# Solar field robot for vegetable beds

**Who and why**
- Vegetable growers' research groups want to inspect every plant and spray single weeds instead of whole beds.
- The product is a solar-powered, self-driving field robot. It straddles one bed and carries crop sensors and a spray tool.

**Work**
- Wheelings between beds are 1.5 to 2.3 m apart, centre to centre, and 250 mm wide. The machine must suit all of them; resetting by hand is acceptable.
- Crop: a band 1.0 m wide and up to 250 mm tall, untouched while driving along the row.
- Drive at 4.5 km/h or more and climb a 10% slope.
- On the headland, turn on the spot or move sideways to the next bed.
- Aim a 5 kg tool at any plant across the band. Tool face: ISO 9409-1-50-4-M6. Working height adjustable by 500 mm.
- Carry 8 litres of spray, refilled by hand.

**Energy**
- At least 800 W of solar panel and 3.5 kWh of storage.

**Size and mass**
- On the trailer: 2.5 m wide, 2.0 m long.
- Shed door: 2.5 m high.
- No more than 400 kg.

**Loads and environment**
- 500 N sideways at any wheel hub; the whole weight may rest on two diagonal wheels.
- Wind of 50 km/h while standing.
- Air up to 40 °C, dust and showers.

**Sensors to carry**
- Panoramic, hyperspectral, stereo and thermal cameras, flash lamp, two planar laser scanners, inertial unit and satellite receiver with 5/8-11 antenna mount.

**Safety**
- Stop by hand at either side and by radio. One electrical fault must not keep it moving.

**Business**
- Two machines a year. A premium product: function comes before cost.
- The maker builds special farm machinery. It has general machining, fabrication and assembly, and outside suppliers for castings, mouldings, composites, printed parts, gears, electronics and coatings.

## Design

## What the bed and the trailer demand

I size everything at the 400 kg limit, a weight of 3,924 N.

- **Uneven ground:** two diagonal wheels carry 1,962 N each.
- **Slope:** 10% grade plus an assumed 10% soil drag needs 785 N, or 785 × 0.266 / 4 = 52 N m per wheel.
- **Sun:** a 120 W flexible strip measures 544 × 1,312 mm, or 0.71 m². Seven strips would just give 800 W, but they cover 5.0 m².

## Choices that set the layout

| Question | Option | Result |
|---|---|---|
| Solar area | Fixed flat roof | The trailer allows 2.5 × 2.0 = 5.0 m². Seven strips fill it, with no room for edges or mast. Rejected |
| | Two hinged wings | Eight strips, 960 W; 1.71 m long when lowered. Chosen |
| Turning | Skid steering | Scrub needs 0.6 × 3,924 × 0.52 = 1,224 N m. The rated drives give 977 N × 0.75 m = 733 N m, so every turn would need peak torque, and it can't move sideways. Rejected |
| | Four steered wheels | Turns on the spot and crabs. Chosen |
| Wheel motor | In the hub | Power cables would twist at soil height. Rejected |
| | Above the leg, with a shaft down it | Endless steering, dry motors. Chosen |
| Side arch | Open channel | 338 MPa in twist, worked below. Rejected |
| | Closed box | 8 MPa. Chosen |

Two side frames carry wheels, batteries and cabinets. A half arch rises from each to one crown beam, which carries wings, mast and arm.

## A wheel that rolls round its leg

The tyre stands 115 mm outboard of a straight, hollow leg. This avoids a fork over a 532 mm tyre, but bends the leg. At the lower bearing the moment is 1,962 × 0.115 + 500 × 0.283 = 367 N m. The spindle there is 30 mm outside and 17.5 mm inside, with a section modulus of 2,346 mm³, so the stress is 156 MPa. Quenched and tempered 42CrMo4 yields at 650 MPa or more, but the sharp bearing shoulder and fatigue have still to be worked out.

**Drive.** A 400 W motor gives 1.15 N m. Through a 32:1 planetary reducer and a 2:1 bevel pair, at 90%, the wheel gets about 65 N m, with 130 N m at peak. At 3,300 / 64 = 51.6 rpm the robot does 5.2 km/h. The axle runs in 32004 and 32005 tapered rollers.

**Steering.** Scrub at one wheel is about 0.6 × 981 × 0.04 = 24 N m. The motor gives 0.19 × 81 × 3 × 0.72 = 33 N m, with 90 N m at peak. The peak covers the 47 N m of a wheel that bears half the weight. With the drive shaft held, turning the leg by one degree rolls the wheel by 0.5 degree; 115 / 266 = 0.43 is needed. The drive motor corrects only the difference. Two 32006 bearings carry the leg.

## Carrying diagonal loads without suspension

One wheel at 520 mm from the arch gives 1,962 × 0.52 = 1,020 N m. Where the arch meets the crown at about 45°, some 720 N m of this is twist. The section there is 132 mm wide and about 80 mm deep, in 4.76 mm plate. As an open channel it would reach 338 MPa, above the yield of 5052-H32. With a second skin it falls to 720,000 / (2 × 9,540 × 4.76) = 8 MPa.

The crown beam is a 76.2 mm square tube with 6.35 mm walls. With all the weight at its middle and the widest track, it bends by 1,962 × 1.15 = 2,256 N m. The mast post cuts both flanges there. Without reinforcement the stress would be 130 MPa, too much for welded 6061. Two 12.7 × 63.5 mm doublers bring it to 72 MPa, against a yield of about 105 MPa beside a weld. This leaves out the diagonal stance's 1,020 N m of twist, the side push and weld fatigue, which must be added before release.

## Setting track and tool height by hand

Both are changed between crops, so neither needs a motor. A Tr14x3 lead screw moves each arch along the beam, and clamps then hold it. The screw gives 1.5 kN at 4 N m, against an estimated 1.1 kN. The wheels are crabbed first and that side's brakes released.

The arm hangs from a square tube in the post, with 600 mm of travel. A gas spring bears most of the weight. Two shoes at right angles press the tube on four acetal buttons, with 3.7 kN each.

A bought six-axis arm takes 5 kg. Its two main links reach 817 mm. With the shoulder 500 mm above the wrist, they spread √(817² − 500²) = 646 mm to each side.

## Wings against weight and wind

Each wing's weight takes about 190 N m. Wind at 50 km/h on 3.2 m² adds about 320 N m. Two self-locking 5,000 N actuators act on a 70 mm lever at both ends of travel: 700 N m. Shims under the end plates leave 1 mm of play at each end of a wing.

Glass fibre would need moulds that serve only four wings a year. I bond aluminium skins to ribs instead.

## Making two machines a year

No piece earns a mould or a casting pattern. Plate and sheet are cut to outline; round parts are turned.

| Pieces | Material | Process and what it asks |
|---|---|---|
| Hub housing, module plate, saddle | 6061-T6 | Milled; few set-ups |
| Sleeve, hub cover, pillars | 6061-T6 | Turned; seats on one axis |
| Leg, axle, drive shaft | 42CrMo4 | Turned and keyseated; seats ground |
| Steering gear, pinion | C45 | Turned, broached, hobbed |
| Trusses, horns, end plates | 6061-T6 | Cut from plate; fine holes drilled or reamed |
| Arch cheeks and skins | 5052-H32 | Cut, skins rolled, welded |
| Cabinets, covers, carrier | 5052-H32 | Cut, folded, welded |
| Wing skins, ribs | 5052-H32 | Cut, skins rolled, bonded |
| Crown beam, post, slide | 6061-T6 | Sawn tube, welded |
| Mast cowl | PA12 | Powder printed; no draft |

Wheels, arm, motors, reducers, bevel gears, bearings, actuators, sensors and batteries are bought.

## Power, leads and stopping

Two batteries hold 2 × 51.2 × 40 = 4.1 kWh. Each cabinet's fan moves 45 m³/h, so 145 W warms the air by about 10 K.

Leads slide through guides on the arches. Loops at the arch feet pay out at least 410 mm; each side travels 400 mm. Each kind of circuit has its own plug size or coding.

Two buttons and a radio receiver lie in both channels of a safety relay. It opens feed and return of the contactor coils and removes the drives' torque enable.

## Building and servicing it

1. Build each hub, leg and steering module, then pin and bolt the modules into the side frames.
2. Weld arches and crown. Fit the carrier into the post, then clamp both sides to the crown.
3. Fit mast head, arm and tool.
4. Hang the wings, fit the end stations and lay the leads.

A battery draws out inboard once its panel and screws are off. The spray can has thumb screws.

## Check against the brief

| Target | Verdict |
|---|---|
| Track 1.5–2.3 m; 250 mm wheelings | Met: full range; tyre 178 mm |
| Crop 1.0 m × 250 mm | Met when driving straight with the arm raised: 1,162 mm between hubs, 313 mm under the lowered wings. Missed in the lowest 105 mm of the carrier's travel, where the spray hose hangs to about 145 mm: its loop must be tied higher, and the last 21 mm, where the arm's shoulder comes down to 229 mm, kept for lower crops |
| 4.5 km/h | Met: 5.2 km/h |
| 10% slope | Met by calculation: 52 of 65 N m; soil drag to be tested |
| Turn or crab on headland | Met by calculation: endless steering, 24 of 33 N m; scrub on soil to be tested |
| 5 kg tool, reach, tool face | Met by link length; reach with the hose fitted to be tested |
| Height 500 mm | Met: 600 mm |
| Spray 8 litres | Met: nominal 10-litre can, about 9.3 litres as drawn |
| 800 W, 3.5 kWh | Met: 960 W, 4.1 kWh |
| Width 2.5 m, length 2.0 m | Met with the track drawn in to 2.1 m or less, the wings down and the bumpers off: 2,445 mm over the stop buttons, 1,710 mm. Missed at 2.3 m track, where spray can and cabinet make it about 2.57 m wide |
| Height 2.5 m | Met: 2,254 mm to the whip aerial |
| 400 kg | To be weighed: the pieces add up to 362 kg, and 8 litres of spray and a 5 kg tool make it 375 kg; leads and bumpers must share the other 25 kg |
| Side push and diagonal stance | Not fully shown: leg, arch and beam stay below yield in the sums above, but the loads left out there, the side push on the arch and the axle's fatigue need their own; welded frame to be tested |
| Wind 50 km/h | Met at the actuators by calculation: 510 of 700 N m; strength of ribs and bonded joints to be calculated |
| 40 °C, dust, showers | Not shown yet: cabinet air 50 °C by calculation, to be compared with each unit's limit; heat in the closed motor covers to be calculated too; sealing to be tested |
| Sensors | Met: all carried |
| Stops, single fault | Provided; to be proved with the wheels lifted |
| Cost | Not costed |

There is no bumper, so a minder must watch the robot. That isn't enough for someone who steps in its way, and this need is missed: before release the robot needs pressure-sensitive bumpers in every direction of travel, deep enough for its stopping distance, that trip the safety relay. They must clear the crop, the steered tyres and the swinging wings, and come off for the trailer. Still to be worked out are the stopping distance on soil, with the delay of relay and brakes, and from it the bumpers' depth, mounts and mass.

I accept these trade-offs:

- Raised wings shade the scanners, so it drives with them down.
- Crabbed tyres reach to 369 mm from the bed's middle at the narrowest track, so crabbing belongs on the headland.
- Steering has no brake. Whether the wheels keep their heading after a stop on a slope stays open; if they don't, the steering motors need brakes.
- The spray hose limits the arm's base to 180° each way and its other joints to 90°.

design.py (build123d, millimetres) builds the pieces and their assembly, and ends with product, the parts list, where each made piece names the folder of its shop programs. Its other words: bodies: what moves as one, the first standing still; joins: how the copies of a body hold; joints: a tree, each at 0 in the pose drawn; stops: copies that meet at the end of a range; loops: pins that close a linkage; couples: gears, screws, belts and cables; rolls: how it runs on the floor; cables: drawn only; order: each copy with the way it comes from, and how far; show: about six seconds of the product at work; along: threaded on before the wire is fixed; yearly: how many are made in a year; spec: the ratings, loads, sizes and flows of such a product; drives: what moves each axis; tools: tool points with their payload. Part 1 of 6:

FILE: design.py
"""Ladybird: a solar field robot with four steered wheels, two wings and a hanging six-axis arm."""
from collections import namedtuple
from functools import cache
from math import acos, atan2, cos, degrees, hypot, pi, radians, sin, tan

from build123d import *


X, Y, Z = Vector(1, 0, 0), Vector(0, 1, 0), Vector(0, 0, 1)
CUT, BOTH = Mode.SUBTRACT, (1, -1)
PITCH = {3: 0.5, 4: 0.7, 5: 0.8, 6: 1, 8: 1.25, 10: 1.5, 12: 1.75, 14: 1.5, 16: 1.5}
CLEARANCE = {3: 3.4, 4: 4.5, 5: 5.5, 6: 6.6, 8: 9, 10: 11}
SINK, POINT = 2.24, tan(radians(31))  # ISO 10642 head over thread; a drill's point over its radius
LEAD, SLIP, SNUG = 0.5, 0.6, 0.4  # lead-in chamfer; play of cut and folded pieces; of a tube that is welded or bonded in

Drilled = namedtuple("Drilled", "at along d depth thread sink reamed through", defaults=(0, 0, False, True))


def clear(m, points, along, depth, sunk=False):
    """Clearance holes, from the side of the screw's head."""
    return [Drilled(Vector(p), along, CLEARANCE[m], depth, sink=SINK * m * sunk) for p in points]


def tapped(m, points, along, depth, through=False):
    return [Drilled(Vector(p), along, round(m - PITCH[m] + 0.01, 1), depth, thread=m, through=through) for p in points]


def plain(d, points, along, depth, reamed=False):
    return [Drilled(Vector(p), along, d, depth, reamed=reamed) for p in points]


def drilled_depth(hole):
    """To the end of the full diameter: a blind thread has three pitches of hole under it."""
    return hole.depth + (0 if hole.through else 3 * PITCH[hole.thread])


def circle_of(count, pcd, z, start=45, y=0):
    return [(pcd / 2 * cos(a := radians(start + 360 * i / count)), y + pcd / 2 * sin(a), z) for i in range(count)]


def corners(x, y, z):
    return [(i * x, j * y, z) for i in BOTH for j in BOTH]


def at_height(holes, z):
    return [(h.at.X, h.at.Y, z) for h in holes]


class Run:
    """A smooth line of straights (a length) and arcs (radius, degrees to the left)."""

    def __init__(self, start, heading, *steps):
        self.parts, self.length, point, heading = [], 0, Vector(start), radians(heading)
        for step in steps:
            length, curve = (step[0] * radians(abs(step[1])), (1 if step[1] > 0 else -1) / step[0]) if isinstance(step, tuple) else (step, 0)
            self.parts.append((self.length, length, point, heading, curve))
            self.length += length
            point, heading = self.at(self.length), heading + curve * length

    def start_of(self, step):
        return self.parts[step][0]

    def way(self, s):
        first, _, _, heading, curve = [p for p in self.parts if p[0] <= s + 1e-9][-1]
        return Vector(cos(a := heading + curve * (s - first)), sin(a))

    def at(self, s, left=0):
        first, _, point, heading, curve = [p for p in self.parts if p[0] <= s + 1e-9][-1]
        side = Z.cross(self.way(s))
        return point + ((Vector(-sin(heading), cos(heading)) - side) / curve if curve else self.way(s) * (s - first)) + side * left

    def edges(self, a, b, left=0):
        spans = [(max(a, p[0]), min(b, p[0] + p[1]), p[4]) for p in self.parts]
        return [Edge.make_three_point_arc(*(self.at(s, left) for s in (u, (u + v) / 2, v))) if curve else Edge.make_line(self.at(u, left), self.at(v, left))
                for u, v, curve in spans if v - u > 1e-6]

    def band(self, left, right, a=0, b=None):
        b = self.length if b is None else b
        return Face(Wire([*self.edges(a, b, left), *self.edges(a, b, right), *(Edge.make_line(self.at(s, left), self.at(s, right)) for s in (a, b))]))


# ---------------------------------------------------------------- main sizes
LEG_X, LEG_Y, WHEEL_OFFSET, TYRE_R = 655, 520, 115, 266
TRACK = (1500, 2300)
TRACK_RANGE = [t / 2 - LEG_X - WHEEL_OFFSET for t in TRACK]
LIFT_RANGE, WING_UP = [-560, 40], 61
MODULE_Z, FRAME_Z, ARCH_Z, CROWN_Z, MAST_Z, ARM_Z = 590, 275, 943, 1500, 1950, 949  # datum heights of the groups

# ---------------------------------------------------------------- wheel and hub; z runs outboard along the axle from the steering axis
# Turned pieces are half sections of (diameter, z).
TYRE = dict(bead=(62, 127), seat=(70, 141), wall=(89, 195), shoulder=(74, 236), crown=256, thick=7)  # 21 x 7-10 at its full width, 10 clear of the leg
KNOB_ROWS, KNOBS, KNOB_ANGLE = [(-12, 12), (19, 45), (-45, -19), (52, 80), (-80, -52)], 26, 9.5
RIM_FACE, RIM_T, RIM_BORE, RIM_WELL, WHEEL_PCD = WHEEL_OFFSET - 5, 5, 60, 116, 110
STAR_T, STAR_ARM, STAR_D, STAR_HOLE, STAR_PCD = 4.76, 28, 96, 9, 79
RUNNER, HUB_FOOT = (25, 30, 20), 64.4  # the axle nut clamps hub, seal runner and cone against the axle's collar
HUB_BACK, HUB_END = RIM_FACE - 10, RIM_FACE + 6
WHEEL_HUB_OUT = [(36, HUB_FOOT), (38, HUB_FOOT + 1), (38, HUB_BACK - 4), (46, HUB_BACK), (132, HUB_BACK), (134, HUB_BACK + 1), (134, RIM_FACE - LEAD), (133, RIM_FACE),
                 (RIM_BORE - 0.1, RIM_FACE), (RIM_BORE - 0.1, HUB_END - 1), (RIM_BORE - 2, HUB_END)]
WHEEL_HUB_IN = [(23, HUB_FOOT), (22, HUB_FOOT + LEAD), (22, HUB_END - LEAD), (23, HUB_END)]
WHEEL_TAPS = tapped(10, circle_of(4, WHEEL_PCD, RIM_FACE), -Z, RIM_FACE - HUB_BACK, True)  # 4 x 110 wheel pattern
WHEEL_HOLES = clear(10, at_height(WHEEL_TAPS, RIM_FACE + RIM_T + STAR_T), -Z, RIM_T + STAR_T)
TIGHT, SHRUNK = 0.015, 0.02  # m5 on shafts, N7 in bores
AXLE = [(19, -47.5), (20 + TIGHT, -47), (20 + TIGHT, 4), (30, 4), (30, 30), (25 + TIGHT, 30), (25 + TIGHT, 61.5), (24.4, 62), (21.98, 62), (21.98, 113.5), (21, 114), (16, 114), (16, 138.5), (13, 140)]
AXLE_THREAD, AXLE_RELIEF = (16, 2, 140, 118), (13, 114, 118)  # diameter, pitch, from, to; diameter, from, to
KEYS = {4: (4, 2.5), 5: (5, 3), 6: (6, 3.5), 8: (7, 4)}  # DIN 6885 A by width: height, depth in the shaft
AXLE_KEYS = [(6, 20, -14.5, 36), (6, 22, 88.5, 45)]  # width, shaft, middle, length
TAPERS = {"32004": (20, 42, 15, 12), "32005": (25, 47, 15, 11.5), "32006": (30, 55, 17, 13)}  # bore, outside, width, cup width
INNER_BEARING_Z, OUTER_BEARING_Z, HUB_SEAL, LEG_SEAL = -33, 30, (RUNNER[1], 40, 7), (38, 55, 7)
BEVEL_MODULE, BEVEL_PINION, BEVEL_WHEEL, BEVEL_FACE, BACKLASH = 2, 22, 44, 13, 0.16  # over its keyway the pinion keeps a rim of 1.2 tooth depths at the toe
DRIVE_RATIO, STEER_RATIO = 32, 81  # of the planetary reducers
HUB_D, HUB_IN, HUB_OUT, HUB_ROOM, HUB_FLOOR, SNOUT_D, SNOUT_END = 118, -34, 31, 100, 25.5, 62, 56
NECK_W, NECK_HALF, NECK_TOP, NECK_BLEND, NECK_HOLE, NECK_HOLE_END = 50, 24, 116, 12, 28, 47
PINION_BEARING = (15, 32, 13, 62)  # 3002: bore, outside, width, seat
# The leg slides into the slit neck and onto the bearing. A dowel with a pulling thread clocks it in a slot, and two screws clamp it
NECK_BORE, NECK_PIN, NECK_PIN_Z, NECK_PIN_TIP, NECK_SLIT, NECK_SLIT_END = PINION_BEARING[1], (8, 18), 96, 12.3, 5, 85
NECK_RING, NECK_GROOVE = (31.5, 2), (35.1, 78.5, 81.2)  # an O-ring seals the leg below the slit, which drains outward
NECK_PINS = plain(NECK_PIN[0] - 0.03, [(-NECK_PIN_Z, 0, NECK_HALF)], -Z, 9, True)
NECK_HOLES = clear(8, [(-z, NECK_W / 2, HUB_IN + 9.5) for z in (93, 108)], -Y, (NECK_W - NECK_SLIT) / 2)
NECK_TAPS = tapped(8, [h.at - Y * NECK_W for h in NECK_HOLES], Y, NECK_HOLES[0].depth, True)
# The gears run in fluid grease, which is drained at the bottom and filled beside the neck, where a membrane lets the box breathe
HUB_PLUG, HUB_VENT = (14, 10), (17, 6)  # thread and its length; the vent's hexagon and its height
HUB_PORTS = [hole for angle in (0, 120) for out in [X.rotate(Axis.Z, angle)] for hole in tapped(HUB_PLUG[0], [out * HUB_D / 2], -out, (HUB_D - HUB_ROOM) / 2 + 1, True)]
HUB_SEAT = TAPERS["32005"][1] - SHRUNK
HUB_SHIM, HUB_RING, HUB_GROOVE = (HUB_ROOM + 0.4, HUB_D, 0.46), (97, 2), (97, -32.2, -29.5)  # the shim under the cover is chosen for the preload
SHIM_Z, CUP_BACK = HUB_IN - HUB_SHIM[2], INNER_BEARING_Z - TAPERS["32004"][2]
HUB_COVER_OUT = [(50, -54), (54, -52), (66, -39), (HUB_D - 2, -39), (HUB_D, -38), (HUB_D, SHIM_Z), (HUB_ROOM - 0.05, SHIM_Z), (HUB_ROOM - 0.05, -27.5), (HUB_ROOM - 1, -27)]
HUB_COVER_IN = [(0, CUP_BACK - 3), (37, CUP_BACK - 3), (37, CUP_BACK), (42 - SHRUNK, CUP_BACK), (42 - SHRUNK, -27.5), (43, -27)]  # the 32004's shoulder, with room for its cage and a puller
HUB_COVER_HOLES = clear(4, circle_of(6, 109, -39, 30), Z, 5)
HUB_TAPS = tapped(4, at_height(HUB_COVER_HOLES, HUB_IN), Z, 9)

# ---------------------------------------------------------------- leg and module; z runs up from the underside of the module plate
AXLE_Z = TYRE_R - MODULE_Z
LEG_FOOT, LEG_TOP, LEG_D, SPINDLE_D, LEG_BORE = AXLE_Z + sum(PINION_BEARING[2:]), 68, NECK_BORE - 0.02, 30, 17.462
PLATE_W, PLATE_L, PLATE_T, PLATE_R, SKIRT_Z, TONGUE_BLEND = 140, 270, 32, 6, 22, 7
SLEEVE_FOOT, LOWER_BEARING_Z, SLEEVE_SPIGOT = -49, -41, 70
LEG_OUT = [(31, LEG_FOOT), (LEG_D, LEG_FOOT + 1.5), (LEG_D, -61), (38, -55), (38, LOWER_BEARING_Z - 1.5),
           (37, LOWER_BEARING_Z), (SPINDLE_D + TIGHT, LOWER_BEARING_Z), (SPINDLE_D + TIGHT, PLATE_T), (SPINDLE_D, PLATE_T + 1), (SPINDLE_D, LEG_TOP - 1.2), (27.6, LEG_TOP)]
LEG_BUSH, LEG_BUSH_Z = (15, 19, 15), LEG_FOOT + 58  # the drive shaft's second bearing
LEG_IN = [(26, LEG_FOOT), (LEG_BUSH[1] - 0.03, LEG_FOOT + 5), (LEG_BUSH[1] - 0.03, LEG_BUSH_Z), (LEG_BORE, LEG_BUSH_Z), (LEG_BORE, LEG_TOP - 2), (LEG_BORE + 1.7, LEG_TOP)]
LEG_SLOT = (NECK_PIN[0], NECK_BORE, AXLE_Z + NECK_PIN_Z, 14)
LEG_THREAD, LEG_RELIEF, LEG_KEY = (SPINDLE_D, 1.5, LEG_TOP, 56.5), (27.6, 53.5, 56.5), (8, SPINDLE_D, 43, 20)  # for a KM6 nut
SHAFT_D, SHAFT_FOOT, SHAFT_TOP = PINION_BEARING[0], AXLE_Z + 32, 128
SHAFT_SEAT, SHAFT_RUN = SHAFT_D + 0.01, SHAFT_D - 0.03  # k5 under pinion and bearing; in bush and reducer
SHAFT_OUT = [(SHAFT_D - 1, SHAFT_FOOT), (SHAFT_SEAT, SHAFT_FOOT + LEAD), (SHAFT_SEAT, LEG_FOOT + 2), (SHAFT_RUN, LEG_FOOT + 2), (SHAFT_RUN, SHAFT_TOP - LEAD), (SHAFT_D - 1, SHAFT_TOP)]
SHAFT_KEYS = [(5, SHAFT_D, AXLE_Z + 47.5, 28), (5, SHAFT_D, 103, 45)]  # the pinion is pressed on with retaining compound as well
SLEEVE_OUT = [(76, SLEEVE_FOOT), (80, SLEEVE_FOOT + 2), (80, -10), (111, -10), (112, -9.5), (112, 0), (SLEEVE_SPIGOT - 0.05, 0), (SLEEVE_SPIGOT - 0.05, PLATE_T - 1), (SLEEVE_SPIGOT - 2, PLATE_T)]
SLEEVE_SEAT = TAPERS["32006"][1] - SHRUNK
SLEEVE_IN = [(56, SLEEVE_FOOT), (SLEEVE_SEAT, SLEEVE_FOOT + LEAD), (SLEEVE_SEAT, LOWER_BEARING_Z + 17), (48, LOWER_BEARING_Z + 17), (48, PLATE_T - 17),
             (SLEEVE_SEAT, PLATE_T - 17), (SLEEVE_SEAT, PLATE_T - LEAD), (56, PLATE_T)]
SLEEVE_HOLES = clear(8, circle_of(4, 96, -10), Z, 10)
SPUR_MODULE, GEAR_TEETH, PINION_TEETH, GEAR_FACE, PINION_FACE, GEAR_TOP, PINION_TOP = 2, 60, 20, (36, 50), (35, 51), 58, 75
PINION_Y, GEAR_D, PINION_D = SPUR_MODULE * (GEAR_TEETH + PINION_TEETH) / 2, SPUR_MODULE * (GEAR_TEETH + 2), SPUR_MODULE * (PINION_TEETH + 2)
SPINDLE_NUT, ANGLE_RING, ANGLE_HEAD = (45, 7), (70, 100, 4), (24, 18, 21)
RING_PILOT, RING_TOP = ANGLE_RING[0] - 0.05, GEAR_FACE[1] + ANGLE_RING[2]
GEAR_OUT = [(40, PLATE_T), (40, GEAR_FACE[0]), (GEAR_D, GEAR_FACE[0]), (GEAR_D, GEAR_FACE[1]), (RING_PILOT, GEAR_FACE[1]), (RING_PILOT, RING_TOP - LEAD), (RING_PILOT - 1, RING_TOP),
            (46, RING_TOP), (46, GEAR_TOP - LEAD), (45, GEAR_TOP)]
GEAR_IN = [(31, PLATE_T), (SPINDLE_D + 0.02, PLATE_T + LEAD), (SPINDLE_D + 0.02, GEAR_TOP - LEAD), (31, GEAR_TOP)]
FOOT_BEARING, STEER_SHAFT_END = (20, 32, 7), 52  # a 6804 in the plate carries the pinion's journal, just under its teeth
PINION_FOOT, JOURNAL_D = PLATE_T - FOOT_BEARING[2], FOOT_BEARING[0] + 0.01
PINION_OUT = [(19, PINION_FOOT), (JOURNAL_D, PINION_FOOT + LEAD), (JOURNAL_D, PLATE_T), (23, PLATE_T), (23, PINION_FACE[0]), (PINION_D, PINION_FACE[0]), (PINION_D, PINION_FACE[1]),
              (28, PINION_FACE[1]), (28, PINION_TOP - LEAD), (27, PINION_TOP)]
PINION_IN = [(13, PINION_FOOT), (12, PINION_FOOT + LEAD), (12, PINION_TOP - LEAD), (13, PINION_TOP)]
PINION_TAPS = tapped(4, [(-14, 0, (STEER_SHAFT_END + PINION_TOP) / 2)], X, 9, True)
DECK_Z, DECK_T, DECK_W, DECK_Y, PILLAR_D, PILLAR_WALL = 76, 7.94, 130, (-122, 110), 12.7, 3
DECK_TOP = DECK_Z + DECK_T
DECK_HOLES = clear(6, corners(56, 56, DECK_TOP), -Z, DECK_T)
PILLAR_H, PILLAR_BAR, PILLAR_SEAT = DECK_Z - PLATE_T, 15.875, (12, 3)  # the pillars' spigots stand in bored seats, and locate the deck
PILLAR_END = [(PILLAR_SEAT[0] - 1, -2.5), (PILLAR_SEAT[0] - 0.04, -2), (PILLAR_SEAT[0] - 0.04, 0), (PILLAR_BAR, 0)]
PILLAR_OUT = [*PILLAR_END, *((d, PILLAR_H - z) for d, z in PILLAR_END[::-1])]
PILLAR_SEATS = plain(PILLAR_SEAT[0], at_height(DECK_HOLES, DECK_Z), Z, PILLAR_SEAT[1])
DRIVE_HOLES, DRIVE_SPIGOT = clear(6, circle_of(4, 70, DECK_Z), Z, DECK_T), 50  # size 80 planetary flange
STEER_HOLES, STEER_SPIGOT = clear(5, circle_of(4, 40, DECK_Z, y=PINION_Y), Z, DECK_T), 26  # size 52 planetary flange
SERVO, SERVO_Y = (100, 40, 110), -98
SERVO_HOLES = clear(4, [(s * 40, SERVO_Y, DECK_Z) for s in BOTH], Z, DECK_T)
ANGLE_HEAD_Y = -48
ANGLE_HEAD_HOLES = clear(3, [(s * 8, ANGLE_HEAD_Y, DECK_TOP) for s in BOTH], -Z, DECK_T)
DECK_CABLE = plain(8, [(0, -66, DECK_TOP)], -Z, DECK_T)
COVER_T, COVER_TOP, GLAND_PLAY = 1.52, 282, 0.4
COVER_SOCKET = Vector(0, -PLATE_L / 2, 95)  # in the half that faces the cabinet
RELEASE_X, RELEASE_D, RELEASE_TOP, RELEASE_HOLE = 29, 11, 190, 12  # a hexagon key, through a plugged hole in the lid, latches the brake open
COVER_HOLES = [h for s in BOTH for h in clear(4, [(s * PLATE_W / 2, j * 75, SKIRT_Z + 5) for j in BOTH], -X * s, COVER_T)]
FRAME_W, TRUSS_T, TONGUE_END, TONGUE_HOLES_Y, PLATE_FLOOR = 57.15, 9.53, 226, (158, 184, 210), 4
# Two spring pins locate the tongue on the outer truss. Three bolts in clearance holes then clamp it between both trusses with 40 kN each, so that friction holds 830 N m.
TONGUE_BOLT, TONGUE_PIN, TONGUE_PINS_Y = (10, 100, 26), (8, 24, 1.5), (171, 197)  # thread, length, length of thread; diameter, length, wall
PLATE_STEP = tuple(v - 2 * COVER_T - SLIP for v in (PLATE_W, PLATE_L))
PLATE_POCKET = (-97, 112, 58)  # middle, width, length; the tongue's end of the plate is solid
LUG, LUG_X, LUG_Y, LUG_PIN_Z = (25.4, 50.8, 36), 52, 90, -22
LUG_HOLES = clear(8, [(0, s * 15, -LUG[2]) for s in BOTH], Z, LUG[2], True)
LUG_TAPS = tapped(10, [(-LUG[0] / 2, 0, LUG_PIN_Z)], X, LUG[0], True)
PLATE_SEATS = [*plain(PILLAR_SEAT[0], at_height(DECK_HOLES, PLATE_T), -Z, PILLAR_SEAT[1]), *plain(FOOT_BEARING[1], [(0, PINION_Y, PLATE_T)], -Z, FOOT_BEARING[2] + 0.5)]
PLATE_HOLES = [*tapped(8, at_height(SLEEVE_HOLES, PLATE_T), -Z, PLATE_T, True), *tapped(6, at_height(DECK_HOLES, PLATE_T), -Z, 20),
               *tapped(8, [(s * LUG_X, LUG_Y + h.at.Y, 0) for s in BOTH for h in LUG_HOLES], Z, 17),
               *(t for h in COVER_HOLES for t in tapped(4, [h.at + h.along * COVER_T], h.along, 8)),
               *clear(TONGUE_BOLT[0], [(FRAME_W / 2, y, SKIRT_Z / 2) for y in TONGUE_HOLES_Y], -X, FRAME_W), *plain(TONGUE_PIN[0], [(FRAME_W / 2, y, SKIRT_Z / 2) for y in TONGUE_PINS_Y], -X, FRAME_W)]

# ---------------------------------------------------------------- side frame; x outboard from the legs' line, z up from its underside
FRAME_L, FRAME_H, SIDE_BEAM_H, UPRIGHT_T, TRAY_T = 380, ARCH_Z - FRAME_Z, 38.1, 15.875, 12.7
FRAME_FACE, UPRIGHT_Y, SIDE_BEAM_Z, TONGUE_Z = FRAME_W / 2 + TRUSS_T, (FRAME_L - UPRIGHT_T) / 2, FRAME_H - SIDE_BEAM_H / 2, MODULE_Z - FRAME_Z + SKIRT_Z / 2
TRUSS_OUTLINE = [(195, 0), (195, 385), (302, 311), (377, 311), (377, 366), (205, 640), (195, FRAME_H)]
TRUSS_WINDOW, TRUSS_BAY, TRUSS_R = [(205, 406), (298, 348), (360, 348), (205, 596)], (45, 628), 8
TRUSS_BAY_W, TRUSS_BEAM_Y, TRUSS_UPRIGHT_Z = 296, (-165, -35, 35, 165), (85, 400)
TRUSS_HOLES = clear(8, [(FRAME_FACE, y, z) for y, z in [*((y, SIDE_BEAM_Z) for y in TRUSS_BEAM_Y), *((s * UPRIGHT_Y, z) for s in BOTH for z in TRUSS_UPRIGHT_Z)]], -X, TRUSS_T, True)
TONGUE_HOLES = clear(TONGUE_BOLT[0], [(FRAME_FACE, s * (LEG_Y - y), TONGUE_Z) for s in BOTH for y in TONGUE_HOLES_Y], -X, TRUSS_T)
TONGUE_PIN_HOLES = plain(TONGUE_PIN[0], [(FRAME_FACE, s * (LEG_Y - y), TONGUE_Z) for s in (-1, 1) for y in TONGUE_PINS_Y], -X, TRUSS_T)
CABINET_TAPS = tapped(6, [(FRAME_FACE, s * 120, z) for s in BOTH for z in (28, SIDE_BEAM_Z)], -X, TRUSS_T, True)
TAB_T, TAB_OUTLINE = 3.04, [(0, 172), (28, 172), (28, 188), (85, 188), (85, 200), (0, 200)]  # on each end of the side beam; the cabinet is hung between them
TAB_HOLES = clear(5, [(x, 180, FRAME_H + TAB_T) for x in (7, 20)], -Z, TAB_T)
PANEL_T, PANEL_H = 1.52, 550
PANEL_HOLES = clear(5, [(FRAME_FACE + PANEL_T, s * 165, z) for s in BOTH for z in (100, 520)], -X, PANEL_T)
TRUSS_TAPS = CABINET_TAPS + tapped(5, [h.at - X * PANEL_T for h in PANEL_HOLES], -X, TRUSS_T, True)
TRAY_W, TRAY_TOP = 50.8, TRUSS_BAY[0] + 5
TRAY_Z = TRAY_TOP - TRAY_T
TRAY_HOLES, BATTERY_HOLES = (clear(6, corners(13, y, TRAY_Z), Z, TRAY_T, True) for y in (UPRIGHT_Y, 110))
# The tray stays in the frame. With its screws and the panel off, the battery is drawn out inboard by two grips
BATTERY, BATTERY_GRIP, BATTERY_PLUG, BATTERY_PLUG_X = (70, 284, 500), (110, 32, 22), (30, 70, 12), -17
BATTERY_TOP = TRAY_TOP + BATTERY[2]
UPRIGHT_HOLES = [*tapped(6, [(h.at.X, h.at.Y, TRAY_TOP) for h in TRAY_HOLES if h.at.Y > 0], Z, 14),
                 *(t for s in BOTH for t in tapped(8, [(s * FRAME_W / 2, UPRIGHT_Y, z) for z in TRUSS_UPRIGHT_Z], -X * s, 13))]

# ---------------------------------------------------------------- half arch; x outboard from the legs' line, z up from the side beam
ARCH_W, CHEEK_T, ARCH_SKIN_T, FOOT_T, FOOT_X, FOOT_W, FOOT_L, CHEEK_TOP = 132, 4.76, 4.76, 12.7, -11, 95.25, 200, 554
ARCH_GAP = ARCH_W - 2 * CHEEK_T
ARCH_OUTER = Run((7, FOOT_T), 99, 12, (740, 26), 140, (500, 10), 37)
ARCH_INNER = Run((-49, FOOT_T), 99.5, 12, (665, 55), 50)
# Both skins run from the foot to the saddle, where they fork round its keel. They are welded to both, so that the arch is a closed box
OUTER_SKIN_START, OUTER_FORK, INNER_FORK = 0.8, 20, 33
ARCH_DRAIN = plain(5, [Plane.XZ.from_local_coords(ARCH_INNER.at(8))], Plane.XZ.from_local_coords(ARCH_INNER.way(0).cross(Z)), ARCH_SKIN_T)  # it vents and drains the box
GUIDE, GUIDE_EYE, GUIDE_FOOT, GUIDE_S, GUIDE_INSET = (58, 30, 10), (52, 21), (16, 40, 3), (240, 480), 28  # rings on the cheeks, through which the cables slide
GUIDE_HOLES = clear(4, [(0, s * 14, GUIDE_FOOT[2]) for s in BOTH], -Z, GUIDE_FOOT[2])
GUIDES = [Location(Plane(Plane.XZ.from_local_coords(ARCH_OUTER.at(s, GUIDE_INSET)) + Y * j * ARCH_W / 2, x_dir=Plane.XZ.from_local_coords(Z.cross(ARCH_OUTER.way(s))), z_dir=Y * j)) for j in BOTH for s in GUIDE_S]
CHEEK_TAPS = tapped(4, [((p := (g * Pos(h.at)).position).X, CHEEK_T / 2, p.Z) for g in GUIDES[:2] for h in GUIDE_HOLES], -Y, CHEEK_T, True)
FOOT_HOLES = clear(8, corners(15, 85, FOOT_T), -Z, FOOT_T)
SIDE_BEAM_HOLES = [*tapped(8, at_height(FOOT_HOLES, FRAME_H), -Z, 20), *tapped(5, [(h.at.X, s * h.at.Y, FRAME_H) for s in BOTH for h in TAB_HOLES], -Z, 12),
                   *(t for s in BOTH for t in tapped(8, [(s * FRAME_W / 2, y, SIDE_BEAM_Z) for y in TRUSS_BEAM_Y], -X * s, 13))]
STRUT_EYE, STRUT_EAR_R, STRUT_D, STRUT_WALL = (-383, 469), 20, 25.4, 2
STRUT_BOSS_TAPS = [t for s in BOTH for t in tapped(10, [(0, 0, s * ARCH_GAP / 2)], -Z * s, 18)]
ROD_END = dict(ball=22, neck=13, wide=26, eye=32, thick=11, shank=72)  # M12 shank, 10 bore, with wide-angle spacers
WASHERS = {8: (8.4, 16, 1.6), 10: (10.5, 20, 2), 16: (17, 30, 3)}  # ISO 7089
PLUG_START, PLUG_L = 50, 60
PLUG_OUT = [(19, 0), (STRUT_D - 0.4, 12), (STRUT_D - 0.4, PLUG_L), (STRUT_D - 2 * STRUT_WALL - 0.1, PLUG_L), (STRUT_D - 2 * STRUT_WALL - 0.1, PLUG_L + 14), (19, PLUG_L + 15)]
PLUG_TAPS = tapped(12, [(0, 0, 0)], Z, 30)
SHELF_X, SHELF_W, SHELF_Z, SHELF_T, SHELF_ROOT = (-55, 215), 180, 109, 9.53, -13
CAN, CAN_X, CAN_R, CAN_WALL, CAN_NECK = (252, 200, 205), 135, 28, 2.5, (-15, 70)
CAN_HOLES = clear(6, [(CAN_X + s * 55, 0, SHELF_Z) for s in BOTH], Z, SHELF_T)
THUMB_SCREW = (6, 16, 24, 5)  # DIN 653: thread, length, head, its height. The can comes off its shelf by hand, to be filled
PUMP_S, PUMP_D, PUMP_X, PUMP_FOOT, PORT = ARCH_OUTER.start_of(2) + 70, 84, (-120, 50), (136, 118, 4), (68, 22, 40)
PUMP_AT = Location(Plane(Plane.XZ.from_local_coords(ARCH_OUTER.at(PUMP_S)), x_dir=(ARCH_OUTER.way(PUMP_S).X, 0, ARCH_OUTER.way(PUMP_S).Y), z_dir=(ARCH_OUTER.way(PUMP_S).Y, 0, -ARCH_OUTER.way(PUMP_S).X)))
PUMP_HOLES = clear(4, corners(45, 52, PUMP_FOOT[2]), -Z, PUMP_FOOT[2])
CLINCH_D = 5.4  # hole of a self-clinching nut M4
PUMP_SEATS = plain(CLINCH_D, [(PUMP_AT * Pos(p)).position for p in at_height(PUMP_HOLES, 0)], -Plane(PUMP_AT).z_dir, ARCH_SKIN_T)

# ---------------------------------------------------------------- crown; z up from the underside of the beam
BEAM, BEAM_WALL, BEAM_END, BEAM_CAP_T = 76.2, 6.35, 1123, 15.88
END_SHIM_T = 3.04  # under each end plate; chosen from 1 to 5, once crown and wings are built, for 1 of play at each end of a wing
CAP_FACE = BEAM_END - END_SHIM_T
SADDLE_X, SADDLE_L, SADDLE_Z, GROOVE = 290, 320, (-16, 6), BEAM + 1
CLAMP, CLAMP_LIP, CLAMP_X, STUD_Y = (36, 108, 13), 4, 142, 45
TAPE_T, SADDLE_TAPE, CLAMP_TAPE = 0.5, (18, 28), (32, 72)  # saddle and clamps bear on the beam by glide tapes: width and middle; width and length
SADDLE_HOLES = clear(8, corners(CLAMP_X, STUD_Y, SADDLE_Z[1]), -Z, SADDLE_Z[1] - SADDLE_Z[0])
CLAMP_TAPS = tapped(8, [(0, s * STUD_Y, CLAMP[2]) for s in BOTH], -Z, CLAMP[2] + CLAMP_LIP, True)
# A lead screw under each half of the beam moves the saddle while its clamps are slack. Its nut lies in the saddle, and its collar between end plate and stop bar,
# where a hexagon bit turns it: 1.5 kN at 4 N m. The wheels are crabbed, the robot is switched off, and that side's brakes are released by hand, so that it rolls:
# 0.2 kN at the tyres and 0.9 kN on the tapes, which the side's weight and rolling cock by 850 N m
TRACK_SCREW, TRACK_SCREW_Z, TRACK_COLLAR, TRACK_BUSH, TRACK_WAY = (14, 3), -10.5, (22, 8), (16, 8, 1), 17  # Tr14x3; diameter, length; outside, length, flange
TRACK_NUT, TRACK_NUT_X, NUT_PLAY, KEEL = (30, 36, 20), 130, 0.2, (56, -30)
TRACK_STOPS = [(s * x, s * 22, 0) for s in BOTH for x in (SADDLE_X - SADDLE_L / 2 + TRACK_RANGE[0] - 5, SADDLE_X + SADDLE_L / 2 + TRACK_RANGE[1] + 5)]
POST, POST_WALL, POST_R, POST_FOOT, POST_CAP_T = 50.8, 2.8, 6.35, -380, 9.53
DOUBLER_L, DOUBLER_T, DOUBLER_H = 180, 12.7, 63.5  # a bar on each side of the beam, welded all round, stands in for what the post's opening takes from its flanges
RIDGE_GAP, RIDGE_T, RIDGE_FLAT, RIDGE_SLOPE, RIDGE_EDGE, SPACER_D = 16, 1.21, 55, 18, 20, 12.7
RIDGE_Z = BEAM + RIDGE_GAP
LAMP_FOOT_POINTS = [(1048, s * 14) for s in BOTH]
RIDGE_POINTS = [(90, 0), *LAMP_FOOT_POINTS]
TRUNK_X, BEAM_CABLE_X, BEAM_CABLE_Y, CABLE_HOLE = 58, (88, 905, 1020), (0, -20, 20), 20
BEAM_CABLES = plain(CABLE_HOLE, [(-TRUNK_X, 0, 0), *((-x, y, 0) for x, y in zip(BEAM_CABLE_X, BEAM_CABLE_Y))], Z, BEAM_WALL)
BEAM_HOLES = [*tapped(6, TRACK_STOPS, Z, BEAM_WALL, True), *tapped(5, [(s * x, y, BEAM) for s in BOTH for x, y in RIDGE_POINTS], -Z, BEAM_WALL, True),
              *BEAM_CABLES, *plain(CABLE_HOLE, [(-TRUNK_X, 0, BEAM)], -Z, BEAM_WALL)]
END_T, END_TOP, END_TIP, END_SIDE, END_FOOT, END_ARCH = 9.53, 95, (222, 45), (195, -20), (125, -72), -52
END_FACE = BEAM_END + END_T
END_HOLES = clear(8, [(END_FACE, i * 27, BEAM / 2 + j * 24) for i in BOTH for j in BOTH], -X, END_T)
STOP_BAR, STOP_BAR_Z = (19.05, 38.1), (-170, 85)
STOP_BAR_HOLES = clear(8, [(END_FACE + STOP_BAR[0], 0, BEAM / 2 + j * 24) for j in (1, 0, -1)], -X, STOP_BAR[0])
STOP_BOX, STOP_BOX_SEAM, STOP_BOX_Z, STOP_BUTTON_Z = (40, 80, 145), 26, -92, -130
STOP_BOX_HOLES = clear(5, [(END_FACE, 0, z) for z in (-115, -75)], X, STOP_BAR[0])
STOP_CABLE, ELBOW_GLAND = tapped(16, [(END_FACE, 0, -152)], X, STOP_BAR[0], True), (30, 32)
TRACK_SCREW_AT = Location(Plane((END_FACE, 0, TRACK_SCREW_Z), x_dir=Y, z_dir=X))
COLLAR_ROOM = plain(TRACK_COLLAR[0] + 1, [TRACK_SCREW_AT.position], X, TRACK_COLLAR[1] + 2 * TRACK_BUSH[2] + 0.2)
BIT_HOLE = plain(12, [TRACK_SCREW_AT.position], X, STOP_BAR[0])
BEAM_CAP_TAPS = tapped(8, [(CAP_FACE, h.at.Y, h.at.Z) for h in END_HOLES + STOP_BAR_HOLES], -X, BEAM_CAP_T, True)
HINGE_Y, HINGE_Z, HINGE_D = 100, 40, 20
RUB_TAPS = tapped(8, [(END_FACE, s * 118, -45) for s in BOTH], -X, END_T, True)  # for nylon screws, whose tips keep a lowered wing's end off the plate
EYE_BOLT = dict(thread=10, length=9, collar=24, inside=25, wire=9)
EYE_TAPS = tapped(EYE_BOLT["thread"], [(END_FACE, s * 62, 0) for s in BOTH], -X, END_T, True)
HINGE_PIN = [(HINGE_D - 2, -36), (HINGE_D - 0.02, -34), (HINGE_D - 0.02, 0), (44, 0), (44, 4), (42, 5)]
HINGE_HOLES = clear(5, circle_of(3, 32, 5, 0), -Z, 5)
HINGES = [Location(Plane((END_FACE, s * HINGE_Y, HINGE_Z), x_dir=Z, z_dir=X)) for s in BOTH]
END_DRILLED = [*END_HOLES, *RUB_TAPS, *EYE_TAPS, *clear(8, [h.at - X * STOP_BAR[0] for h in STOP_BAR_HOLES], -X, END_T), *plain(HINGE_D, [h.position for h in HINGES], -X, END_T, True),
               *tapped(5, [(h * Pos(p)).position for h in HINGES for p in at_height(HINGE_HOLES, 0)], -X, END_T, True), *plain(TRACK_BUSH[0], [TRACK_SCREW_AT.position], -X, END_T, True)]
LAMP_D, LAMP_L, LAMP_X, LAMP_Z, LAMP_BRACKET_T, LAMP_BRACKET_W, LAMP_BRACKET_X = 76, 70, 1093, (136, 214), 4.76, 50, 1035
LAMP_NECK, LAMP_CAP = (30, 1.5, 18), (44, 70)  # thread, pitch and length; the cap covers the terminals and clamps the lamp to its bracket
LAMP_HOLES = plain(LAMP_NECK[0] + 0.5, [(LAMP_X - LAMP_BRACKET_T, 0, z) for z in LAMP_Z], X, LAMP_BRACKET_T)
LAMP_FOOT_HOLES = clear(5, [(x, y, RIDGE_Z + RIDGE_T + LAMP_BRACKET_T) for x, y in LAMP_FOOT_POINTS], -Z, LAMP_BRACKET_T)
RIDGE_HOLES = clear(5, [(x, y, RIDGE_Z + RIDGE_T) for x, y in RIDGE_POINTS], -Z, RIDGE_T)
RIDGE_CABLE = plain(CABLE_HOLE, [(TRUNK_X, 0, RIDGE_Z)], Z, RIDGE_T)
# Each horn takes an actuator of either wing. The lever is 70 at both ends of the stroke: a wing's two actuators give 700 N m, and its weight takes 190.
HORN_X, HORN_T, HORN_EYE, HORN_R, HORN_CHEEK, PIN_D = -970, 9.53, (114, -40), 17, [(56, -4), (48, 36)], 12
BALL_EYE = dict(d=22, ring=7, ball=18, wide=10)  # a GE12 spherical bearing in each eye
HORN_HOLES = plain(BALL_EYE["d"] - SHRUNK, [(HORN_T / 2, s * HORN_EYE[0], HORN_EYE[1]) for s in BOTH], -X, HORN_T, True)
PAD, PAD_L, PAD_Z, PAD_POCKET = (38.1, 19.05), 140, -280, 8.5
SHOE, LINING = (110, 28, 9.53), (80, 20, 1.5)  # two shoes at right angles press the slide on its guide buttons, each by two screws at 3 N m: 3.7 kN
SHOE_SIDES = [Rot(0, 0, a) for a in (0, 90)]
BUTTON_D, BUTTON_STUD, BUTTON_REACH = 30, 12, 84  # two face each shoe, above and below it; their heads are faced to suit the welded post
BUTTON_PLACES = [side * Location(Plane((0, POST_WALL - POST / 2, PAD_Z + s * BUTTON_REACH), z_dir=Y)) for side in SHOE_SIDES for s in BOTH]
BUTTON_HOLES = [hole for place in BUTTON_PLACES for inward in [Plane(place).z_dir] for hole in plain(BUTTON_STUD, [place.position - inward * POST_WALL], inward, POST_WALL, True)]
PAD_TAPS = tapped(8, [(0, POST / 2 + PAD[1], PAD_Z + s * 30) for s in BOTH], -Y, PAD[1] - PAD_POCKET, True)

# ---------------------------------------------------------------- wing, hanging; y outward and z up from its hinge line
WING_HALF, SKIN_T, NOSE_R, RIB_T, END_RIB_T, RIB_RIM, SPAR_D, SPAR_WALL = 1118, 0.61, 42, 4.76, 3.04, 20, 50.8, 1.6
WING_STEPS = (94.5, 11.5, (1270, 45), 353, (60, -16.5), 100, (NOSE_R, -135), 6, (750, -27), 20, (700, -15), 6, (1190, -17), 6, (2120, -17.5), 12, (2.5 * SKIN_T, -90), 13)
_loose = Run((0, 0), *WING_STEPS)
WING = Run(-_loose.at(_loose.start_of(5), -NOSE_R), *WING_STEPS)
INNER_SEAM, OUTER_SEAM, WING_LIP = WING.start_of(2) + 10, WING.start_of(8) + 10, WING.start_of(15)
LIP_LAP, LIP_R, LIP_TURN, RIB_SHORT = 10, 2.5 * SKIN_T, 87, 3  # the under skin's flange is bonded inside the lip, and the ribs end short of it
_lip, _corner = WING.way(WING.length), WING.at(WING.length, -SKIN_T - 0.1)
_back = (WING.at(0) - _corner).cross(_lip).Z / _lip.cross(WING.way(0)).Z
_tangent = LIP_R * tan(radians(LIP_TURN / 2))
UNDER = Run(WING.at(0) + WING.way(0) * _back - _lip * (_tangent + LIP_LAP), WING_STEPS[0] + LIP_TURN, LIP_LAP, (LIP_R, -LIP_TURN), WING_STEPS[1] - _back - _tangent, WING_STEPS[2], INNER_SEAM - WING.start_of(2))
RIB_BAYS = [((400, 700), (420, 740)), ((720, 1035), (762, 1105)), ((1095, 1410), (1175, 1500))]  # from the lip, under and over
RIB_GAP, ACTUATOR_EYE, WING_SLOT = 68, (355, -211), (56, 28, 99)  # an actuator floats 4 each way on its pin, and its fork 2 on the horn's ball
RIB_X, FORMER_X = [s * HORN_X + j * (RIB_GAP + RIB_T) / 2 for s in BOTH for j in (-1, 1)], (-470, 0, 470)
# Sleeves on the spar place the ribs from the wing's ends. Each pair is bonded with its pin through both eyes, and the straps clock them
SPAR_SLEEVE_D, SPAR_SLEEVE_WALL = 53.975, 1.4
END_SLEEVE_L = WING_HALF - END_RIB_T + RIB_X[0] - RIB_T / 2
RIB_SLEEVE_X, END_SLEEVE_X = ([s * x for s in BOTH] for x in (HORN_X, RIB_X[0] - (RIB_T + END_SLEEVE_L) / 2))
RIB_HOLES = plain(PIN_D, [(RIB_T / 2, *ACTUATOR_EYE)], -X, RIB_T, True)
STRAP, STRAP_HALF = (19.05, 1.6), WING_HALF - END_RIB_T - 0.5  # under both seams, so that the skins make a closed box
HATCH_AT, HATCH_WINDOW, HATCH_T = (WING.start_of(2) + 180, HORN_X + 10), (170, 290), 1.21  # over actuator and junction box
RAIL = (19.05, 310, 6.35)
RAIL_X = (HATCH_WINDOW[0] + RAIL[0]) / 2 + 1
RAIL_TAPS = tapped(4, [(0, y, 0) for y in (-140, 0, 140)], -Z, RAIL[2], True)
HATCH_HOLES = clear(4, [(s * RAIL_X, t.at.Y, HATCH_T) for s in BOTH for t in RAIL_TAPS], -Z, HATCH_T)
BUSH, BUSH_FLANGE, SPAR_PLUG_D = (HINGE_D, 23, 21.5), (30, 1.5), SPAR_D - 2 * SPAR_WALL - SNUG
WING_PLAY = 1  # at each end
SPAR_PLUG_TOP = BEAM_END - WING_PLAY - BUSH_FLANGE[1] - WING_HALF
SPAR_PLUG_OUT = [(SPAR_PLUG_D - 2, -30), (SPAR_PLUG_D, -28), (SPAR_PLUG_D, 0), (SPAR_D - 0.4, 0), (SPAR_D - 0.4, SPAR_PLUG_TOP)]
SPAR_PLUG_IN = [(BUSH[1], -30), (BUSH[1], SPAR_PLUG_TOP - LEAD), (BUSH[1] + 1, SPAR_PLUG_TOP)]
SKIN_HOLE, WING_LEAD = 16, (WING.start_of(5) - 40, HORN_X + 60)
STRIP, STRIP_PITCH, STRIP_T, LIP_W, CELL, CELLS, CELL_CORNER, CELL_T = (544, 1312), 553, 2, 132, 127, (4, 10), 13, 0.5
STRIP_END = WING_LIP - LIP_W
STRIP_X, STRIP_TERMINAL, TERMINAL_BOX = [(i - 1.5) * STRIP_PITCH for i in range(4)], STRIP_END - STRIP[1] + 10, (70, 16, 12)
# The strips' leads and plugs lie outside, on the wing's shoulder.
SOLAR_LEAD, SOLAR_PLUG, STRING_S, RETURN_S, STRING_END = 5, (18, 76), STRIP_TERMINAL - 42, STRIP_TERMINAL - 76, -1060
SOLAR_PLUGS = [(STRING_S, -965), *((STRING_S, x + STRIP_PITCH / 2) for x in STRIP_X[:3]), (RETURN_S, 760)]
WING_BOX, WING_BOX_AT = (60, 40, 30), (295, -272)
ACTUATOR = dict(tube=36, rod=20, length=290, motor=50, offset=46, eye=60, fork=28, gap=14)

# ---------------------------------------------------------------- mast head; z up from the top of the post
YOKE, YOKE_Z, MAST_CHEEK_T, MAST_STEM = (162, 72, 9.53), (-260, -125), 9.53, 32
SCANNER, SCANNER_AT, SCANNER_TILT = (YOKE[0], 104, 102), (112, -185), 20
SCANNERS = [Rot(0, 0, a) * Pos(0, *SCANNER_AT) * Rot(-SCANNER_TILT, 0, 0) for a in (0, 180)]
SCANNER_TAPS = [t for s in BOTH for t in tapped(5, [(s * SCANNER[0] / 2, -38, j * 25) for j in BOTH], -X * s, 12)]
MAST_CHEEK_OUTLINE = [(MAST_STEM / 2, 0), (MAST_STEM / 2, -105), (34, -112), (98, -142), (80, -206), (30, -262)]
YOKE_TAPS = [t for s in BOTH for t in tapped(5, [(s * YOKE[0] / 2, j * 16, YOKE[2] / 2) for j in BOTH], -X * s, 12)]
MAST_FACE = YOKE[0] / 2 + MAST_CHEEK_T
MAST_CHEEK_HOLES = clear(5, [*((MAST_FACE, j * 16, z + YOKE[2] / 2) for z in YOKE_Z for j in BOTH),
                             *((MAST_FACE, j * (p := (SCANNERS[0] * Pos(t.at)).position).Y, p.Z) for t in SCANNER_TAPS[:2] for j in BOTH)], -X, MAST_CHEEK_T)
CROSSBAR, CROSSBAR_DISC, STALK_Y, AERIALS = (684, 30, 9.53), 116, 138, {"stub": (-326, 14, 158), "whip": (-232, 7, 294), "socket": (330, 3, -150)}  # x, diameter, height; the last hangs down
CROSSBAR_HOLES = clear(6, [(s * 17, 0, CROSSBAR[2]) for s in BOTH], -Z, CROSSBAR[2], True)
CROSSBAR_END_HOLES = clear(5, [(s * (MAST_FACE - MAST_CHEEK_T / 2), 0, CROSSBAR[2]) for s in BOTH], -Z, CROSSBAR[2])
CAMERA_HOLES = clear(4, corners(18, 44, 0), Z, CROSSBAR[2])
STALK_HOLES = clear(8, [(0, STALK_Y, 0)], Z, CROSSBAR[2])
AERIAL_TAPS = tapped(10, [(x, 0, CROSSBAR[2]) for x, _, _ in AERIALS.values()], -Z, CROSSBAR[2], True)
POST_CAP_TAPS = tapped(6, at_height(CROSSBAR_HOLES, 0), -Z, POST_CAP_T, True)
POST_CAP_HOLES = clear(8, [(0, 0, 0)], -Z, POST_CAP_T, True)
MAST_CHEEK_TAPS = tapped(5, at_height(CROSSBAR_END_HOLES[:1], 0), -Z, 13)
CAMERA_R, CAMERA_H, CAMERA_CORNER, LENS_D, LENS_Z = 68, 140, 14, 50, 82
STALK_H = 160
STALK = [(21, 0), (22, LEAD), (22, STALK_H - LEAD), (21, STALK_H), (15.875, STALK_H), (15.875, STALK_H + 16), (12.5, STALK_H + 18)]
STALK_THREAD, STALK_RELIEF = (15.875, 25.4 / 11, STALK_H + 18, STALK_H + 4), (12.8, STALK_H, STALK_H + 4)  # 5/8-11 UNC survey thread
STALK_TAPS = tapped(8, [(0, 0, 0)], Z, 19)
COWL_ROWS, COWL_WALL = [(0, 158, 70), (45, 136, 68), (80, 92, 64), (98, 62, 60)], 2.5  # height, length, width
COWL_HOLES = clear(4, [(s * TRUNK_X, -s * 23, 0) for s in BOTH], Z, YOKE[2])
SENSOR_HUB = (42, 64, 30)
SENSOR_HUB_HOLES = clear(4, [(-TRUNK_X, s * 23, 0) for s in BOTH], Z, YOKE[2])
RECEIVER = (44, 66, 60)
RECEIVER_HOLES = clear(4, [(TRUNK_X, s * 23, 0) for s in (-1, 1)], Z, YOKE[2])
IMU, IMU_X = (30, 28, 20), 45
IMU_HOLES = clear(3, [(IMU_X + s * 9, s * 8, 0) for s in BOTH], Z, YOKE[2])
YOKE_CABLE = plain(CABLE_HOLE, [(-TRUNK_X, 0, 0)], Z, YOKE[2])

# ---------------------------------------------------------------- carrier; z up from the arm's base face
CARRIER_L, CARRIER_TOP, CARRIER_T, CARRIER_END, CARRIER_KEEL, ARM_PLATE = 510, 126, 3.04, 29, (110, -9), (156, 152.4, 12.7)
CARRIER_W = ARM_PLATE[1] + 2 * CARRIER_T
SLIDE, SLIDE_WALL, SLIDE_R, SLIDE_TOP = 41.275, 4.76, 4.76, 941  # it clears the post's raw bore by 2 all round
SHOE_Y = SLIDE / 2 + LINING[2] - 0.2  # the lining is squeezed
GLIDE_TAPE = (30, 0.25, CARRIER_TOP + 4)  # width, thickness, lower end; on the two faces that the shoes press against the buttons

BUTTON_T = round((POST - SLIDE) / 2 - POST_WALL - GLIDE_TAPE[1] - 0.05, 2)
BUTTON_OUT = [(BUTTON_STUD - 1, -POST_WALL), (BUTTON_STUD + 0.1, LEAD - POST_WALL), (BUTTON_STUD + 0.1, 0), (BUTTON_D, 0), (BUTTON_D, BUTTON_T - 1), (BUTTON_D - 4, BUTTON_T)]
GAS = dict(body=28, length=700, rod=10, piston=22, guide=20, end=18)  # in the slide; it bears the carrier while the clamp is open, and ends its travel
GAS_TOP = MAST_Z - POST_CAP_T - ARM_Z
GAS_HOLES = clear(8, [(0, 0, 0)], Z, ARM_PLATE[2], True)
ARM_TAPS = tapped(8, circle_of(4, 132, 0), Z, ARM_PLATE[2], True)  # UR5 base pattern
LINE_CAMERA, CAMERA_BLOCK, CAMERA_BLOCK_Z = (112, 100, 215), (19.05, 38.1, 50.8), 34
BLOCK_X = (LINE_CAMERA[0] + CAMERA_BLOCK[0]) / 2
BLOCK_HOLES = clear(4, [(0, -CAMERA_BLOCK[1] / 2, j * 16) for j in BOTH], Y, CAMERA_BLOCK[1])
BLOCK_SIDE_HOLES = clear(6, [(CAMERA_BLOCK[0] / 2, 0, 0)], -X, CAMERA_BLOCK[0], True)
STEREO, STEREO_Z, POD, POD_X = (200, 95, 105), 70, (90, 90, 80), 160
STEREO_HOLES = clear(4, [(s * (STEREO[0] / 2 + 9), CARRIER_W / 2 + 4, STEREO_Z) for s in BOTH], -Y, 4)
POD_HOLES = clear(4, [(s * 30, 0, CARRIER_TOP) for s in BOTH], -Z, CARRIER_T)
CARRIER_SEATS = [*plain(CLINCH_D, [(s * BLOCK_X, -CARRIER_W / 2, CAMERA_BLOCK_Z + h.at.Z) for s in BOTH for h in BLOCK_HOLES], Y, CARRIER_T),
                 *plain(CLINCH_D, [h.at - Y * 4 for h in STEREO_HOLES], -Y, CARRIER_T)]
CARRIER_HOLES = [h._replace(at=h.at + X * s * POD_X) for s in BOTH for h in POD_HOLES] + clear(4, at_height(SENSOR_HUB_HOLES, CARRIER_TOP), -Z, CARRIER_T)
LOOP_X, CAMERA_LEAD, CONNECTOR = 228, (45, 50), (22, 30, 52)
CARRIER_CABLES = [*plain(34, [(s * LOOP_X, 0, CARRIER_TOP) for s in BOTH], -Z, CARRIER_T), *plain(14, [(CAMERA_LEAD[0], s * CAMERA_LEAD[1], CARRIER_TOP) for s in BOTH], -Z, CARRIER_T)]

# ---------------------------------------------------------------- arm (UR5)
SHOULDER_DROP, UPPER_ARM, FOREARM, WRIST_OFFSET, TOOL_REACH = 89.2, 425, 392.25, 109.15, 82.3
JOINT = {3: dict(d=118, middle=65, branch=70.85, k=1), 1: dict(d=76, middle=46.5, branch=48.15, k=0.66)}  # k scales the inside
UPPER_LEAN, FOREARM_RISE, TOOL_RISE = 28, 22, 15
BASE_D, BASE_H, UPPER_TUBE_D, FORE_TUBE_D, ELBOW_BRANCH, FLANGE_D = 149, SHOULDER_DROP - JOINT[3]["middle"], 86, 72, 75, 63
FOREARM_X = WRIST_OFFSET - JOINT[1]["middle"] - JOINT[1]["branch"]
BASE_SOCKET = (72, 0, -15)
BASE_HOLES = clear(8, at_height(ARM_TAPS, -8), Z, 8)
FLANGE_L = TOOL_REACH - JOINT[1]["middle"]
TOOL_T, TOOL_BOSS = 8, 22
TOOL_OUT = [(30.5, -4), (31.45, -3.5), (31.45, 0), (FLANGE_D, 0), (FLANGE_D, TOOL_T - 1), (FLANGE_D - 2, TOOL_T), (30, TOOL_T), (30, TOOL_BOSS - 1), (28, TOOL_BOSS)]  # ISO 9409-1-50-4-M6
TOOL_HOLES = clear(6, circle_of(4, 50, TOOL_T), -Z, TOOL_T)
TOOL_TAPS = tapped(10, [(0, 0, TOOL_BOSS)], -Z, 14)
VALVE_D, VALVE_L, NOZZLE_L = 32, 42, 18

# ---------------------------------------------------------------- cabinet; x along the row, y up from its middle, z outboard from its back
LID, CABINET_T, LID_DEPTH, LID_FACE, LID_GAP, LID_SCREW_IN = (380, 710), 1.52, 65, 197, 2, 20
GASKET, GASKET_SQUEEZE = (12, 6), 2  # the cabinet's rim presses into it
CABINET, CABINET_DEPTH = tuple(v - 2 * (CABINET_T + LID_GAP) for v in LID), LID_FACE - CABINET_T - GASKET[1] + GASKET_SQUEEZE
LID_HOLES = clear(4, corners(*(v / 2 - LID_SCREW_IN for v in LID), LID_FACE), -Z, CABINET_T)
GUSSET, GUSSET_T, GUSSET_CLIP, LID_POST = 42, 3.04, 4, (4, 7.1, 10)  # a gusset in each corner bears a standoff, on which the lid is clamped
GUSSET_IN = LID_SCREW_IN - LID_GAP - 2 * CABINET_T
GUSSET_HOLE = plain(LID_POST[1], [(GUSSET_IN, GUSSET_IN, GUSSET_T)], -Z, GUSSET_T)
GUSSETS = [Pos(i * (CABINET[0] / 2 - CABINET_T), j * (CABINET[1] / 2 - CABINET_T), LID_FACE - CABINET_T - LID_POST[2]) * Rot(0, 0, 90 * k)
           for k, (i, j) in enumerate(((-1, -1), (1, -1), (1, 1), (-1, 1)))]
MOUNT, MOUNT_R, MOUNT_T, MOUNT_GAP = (340, -340, 314), 45, 4.76, 6  # its round corners pass the gussets
MOUNT_FACE = CABINET_T + MOUNT_GAP + MOUNT_T
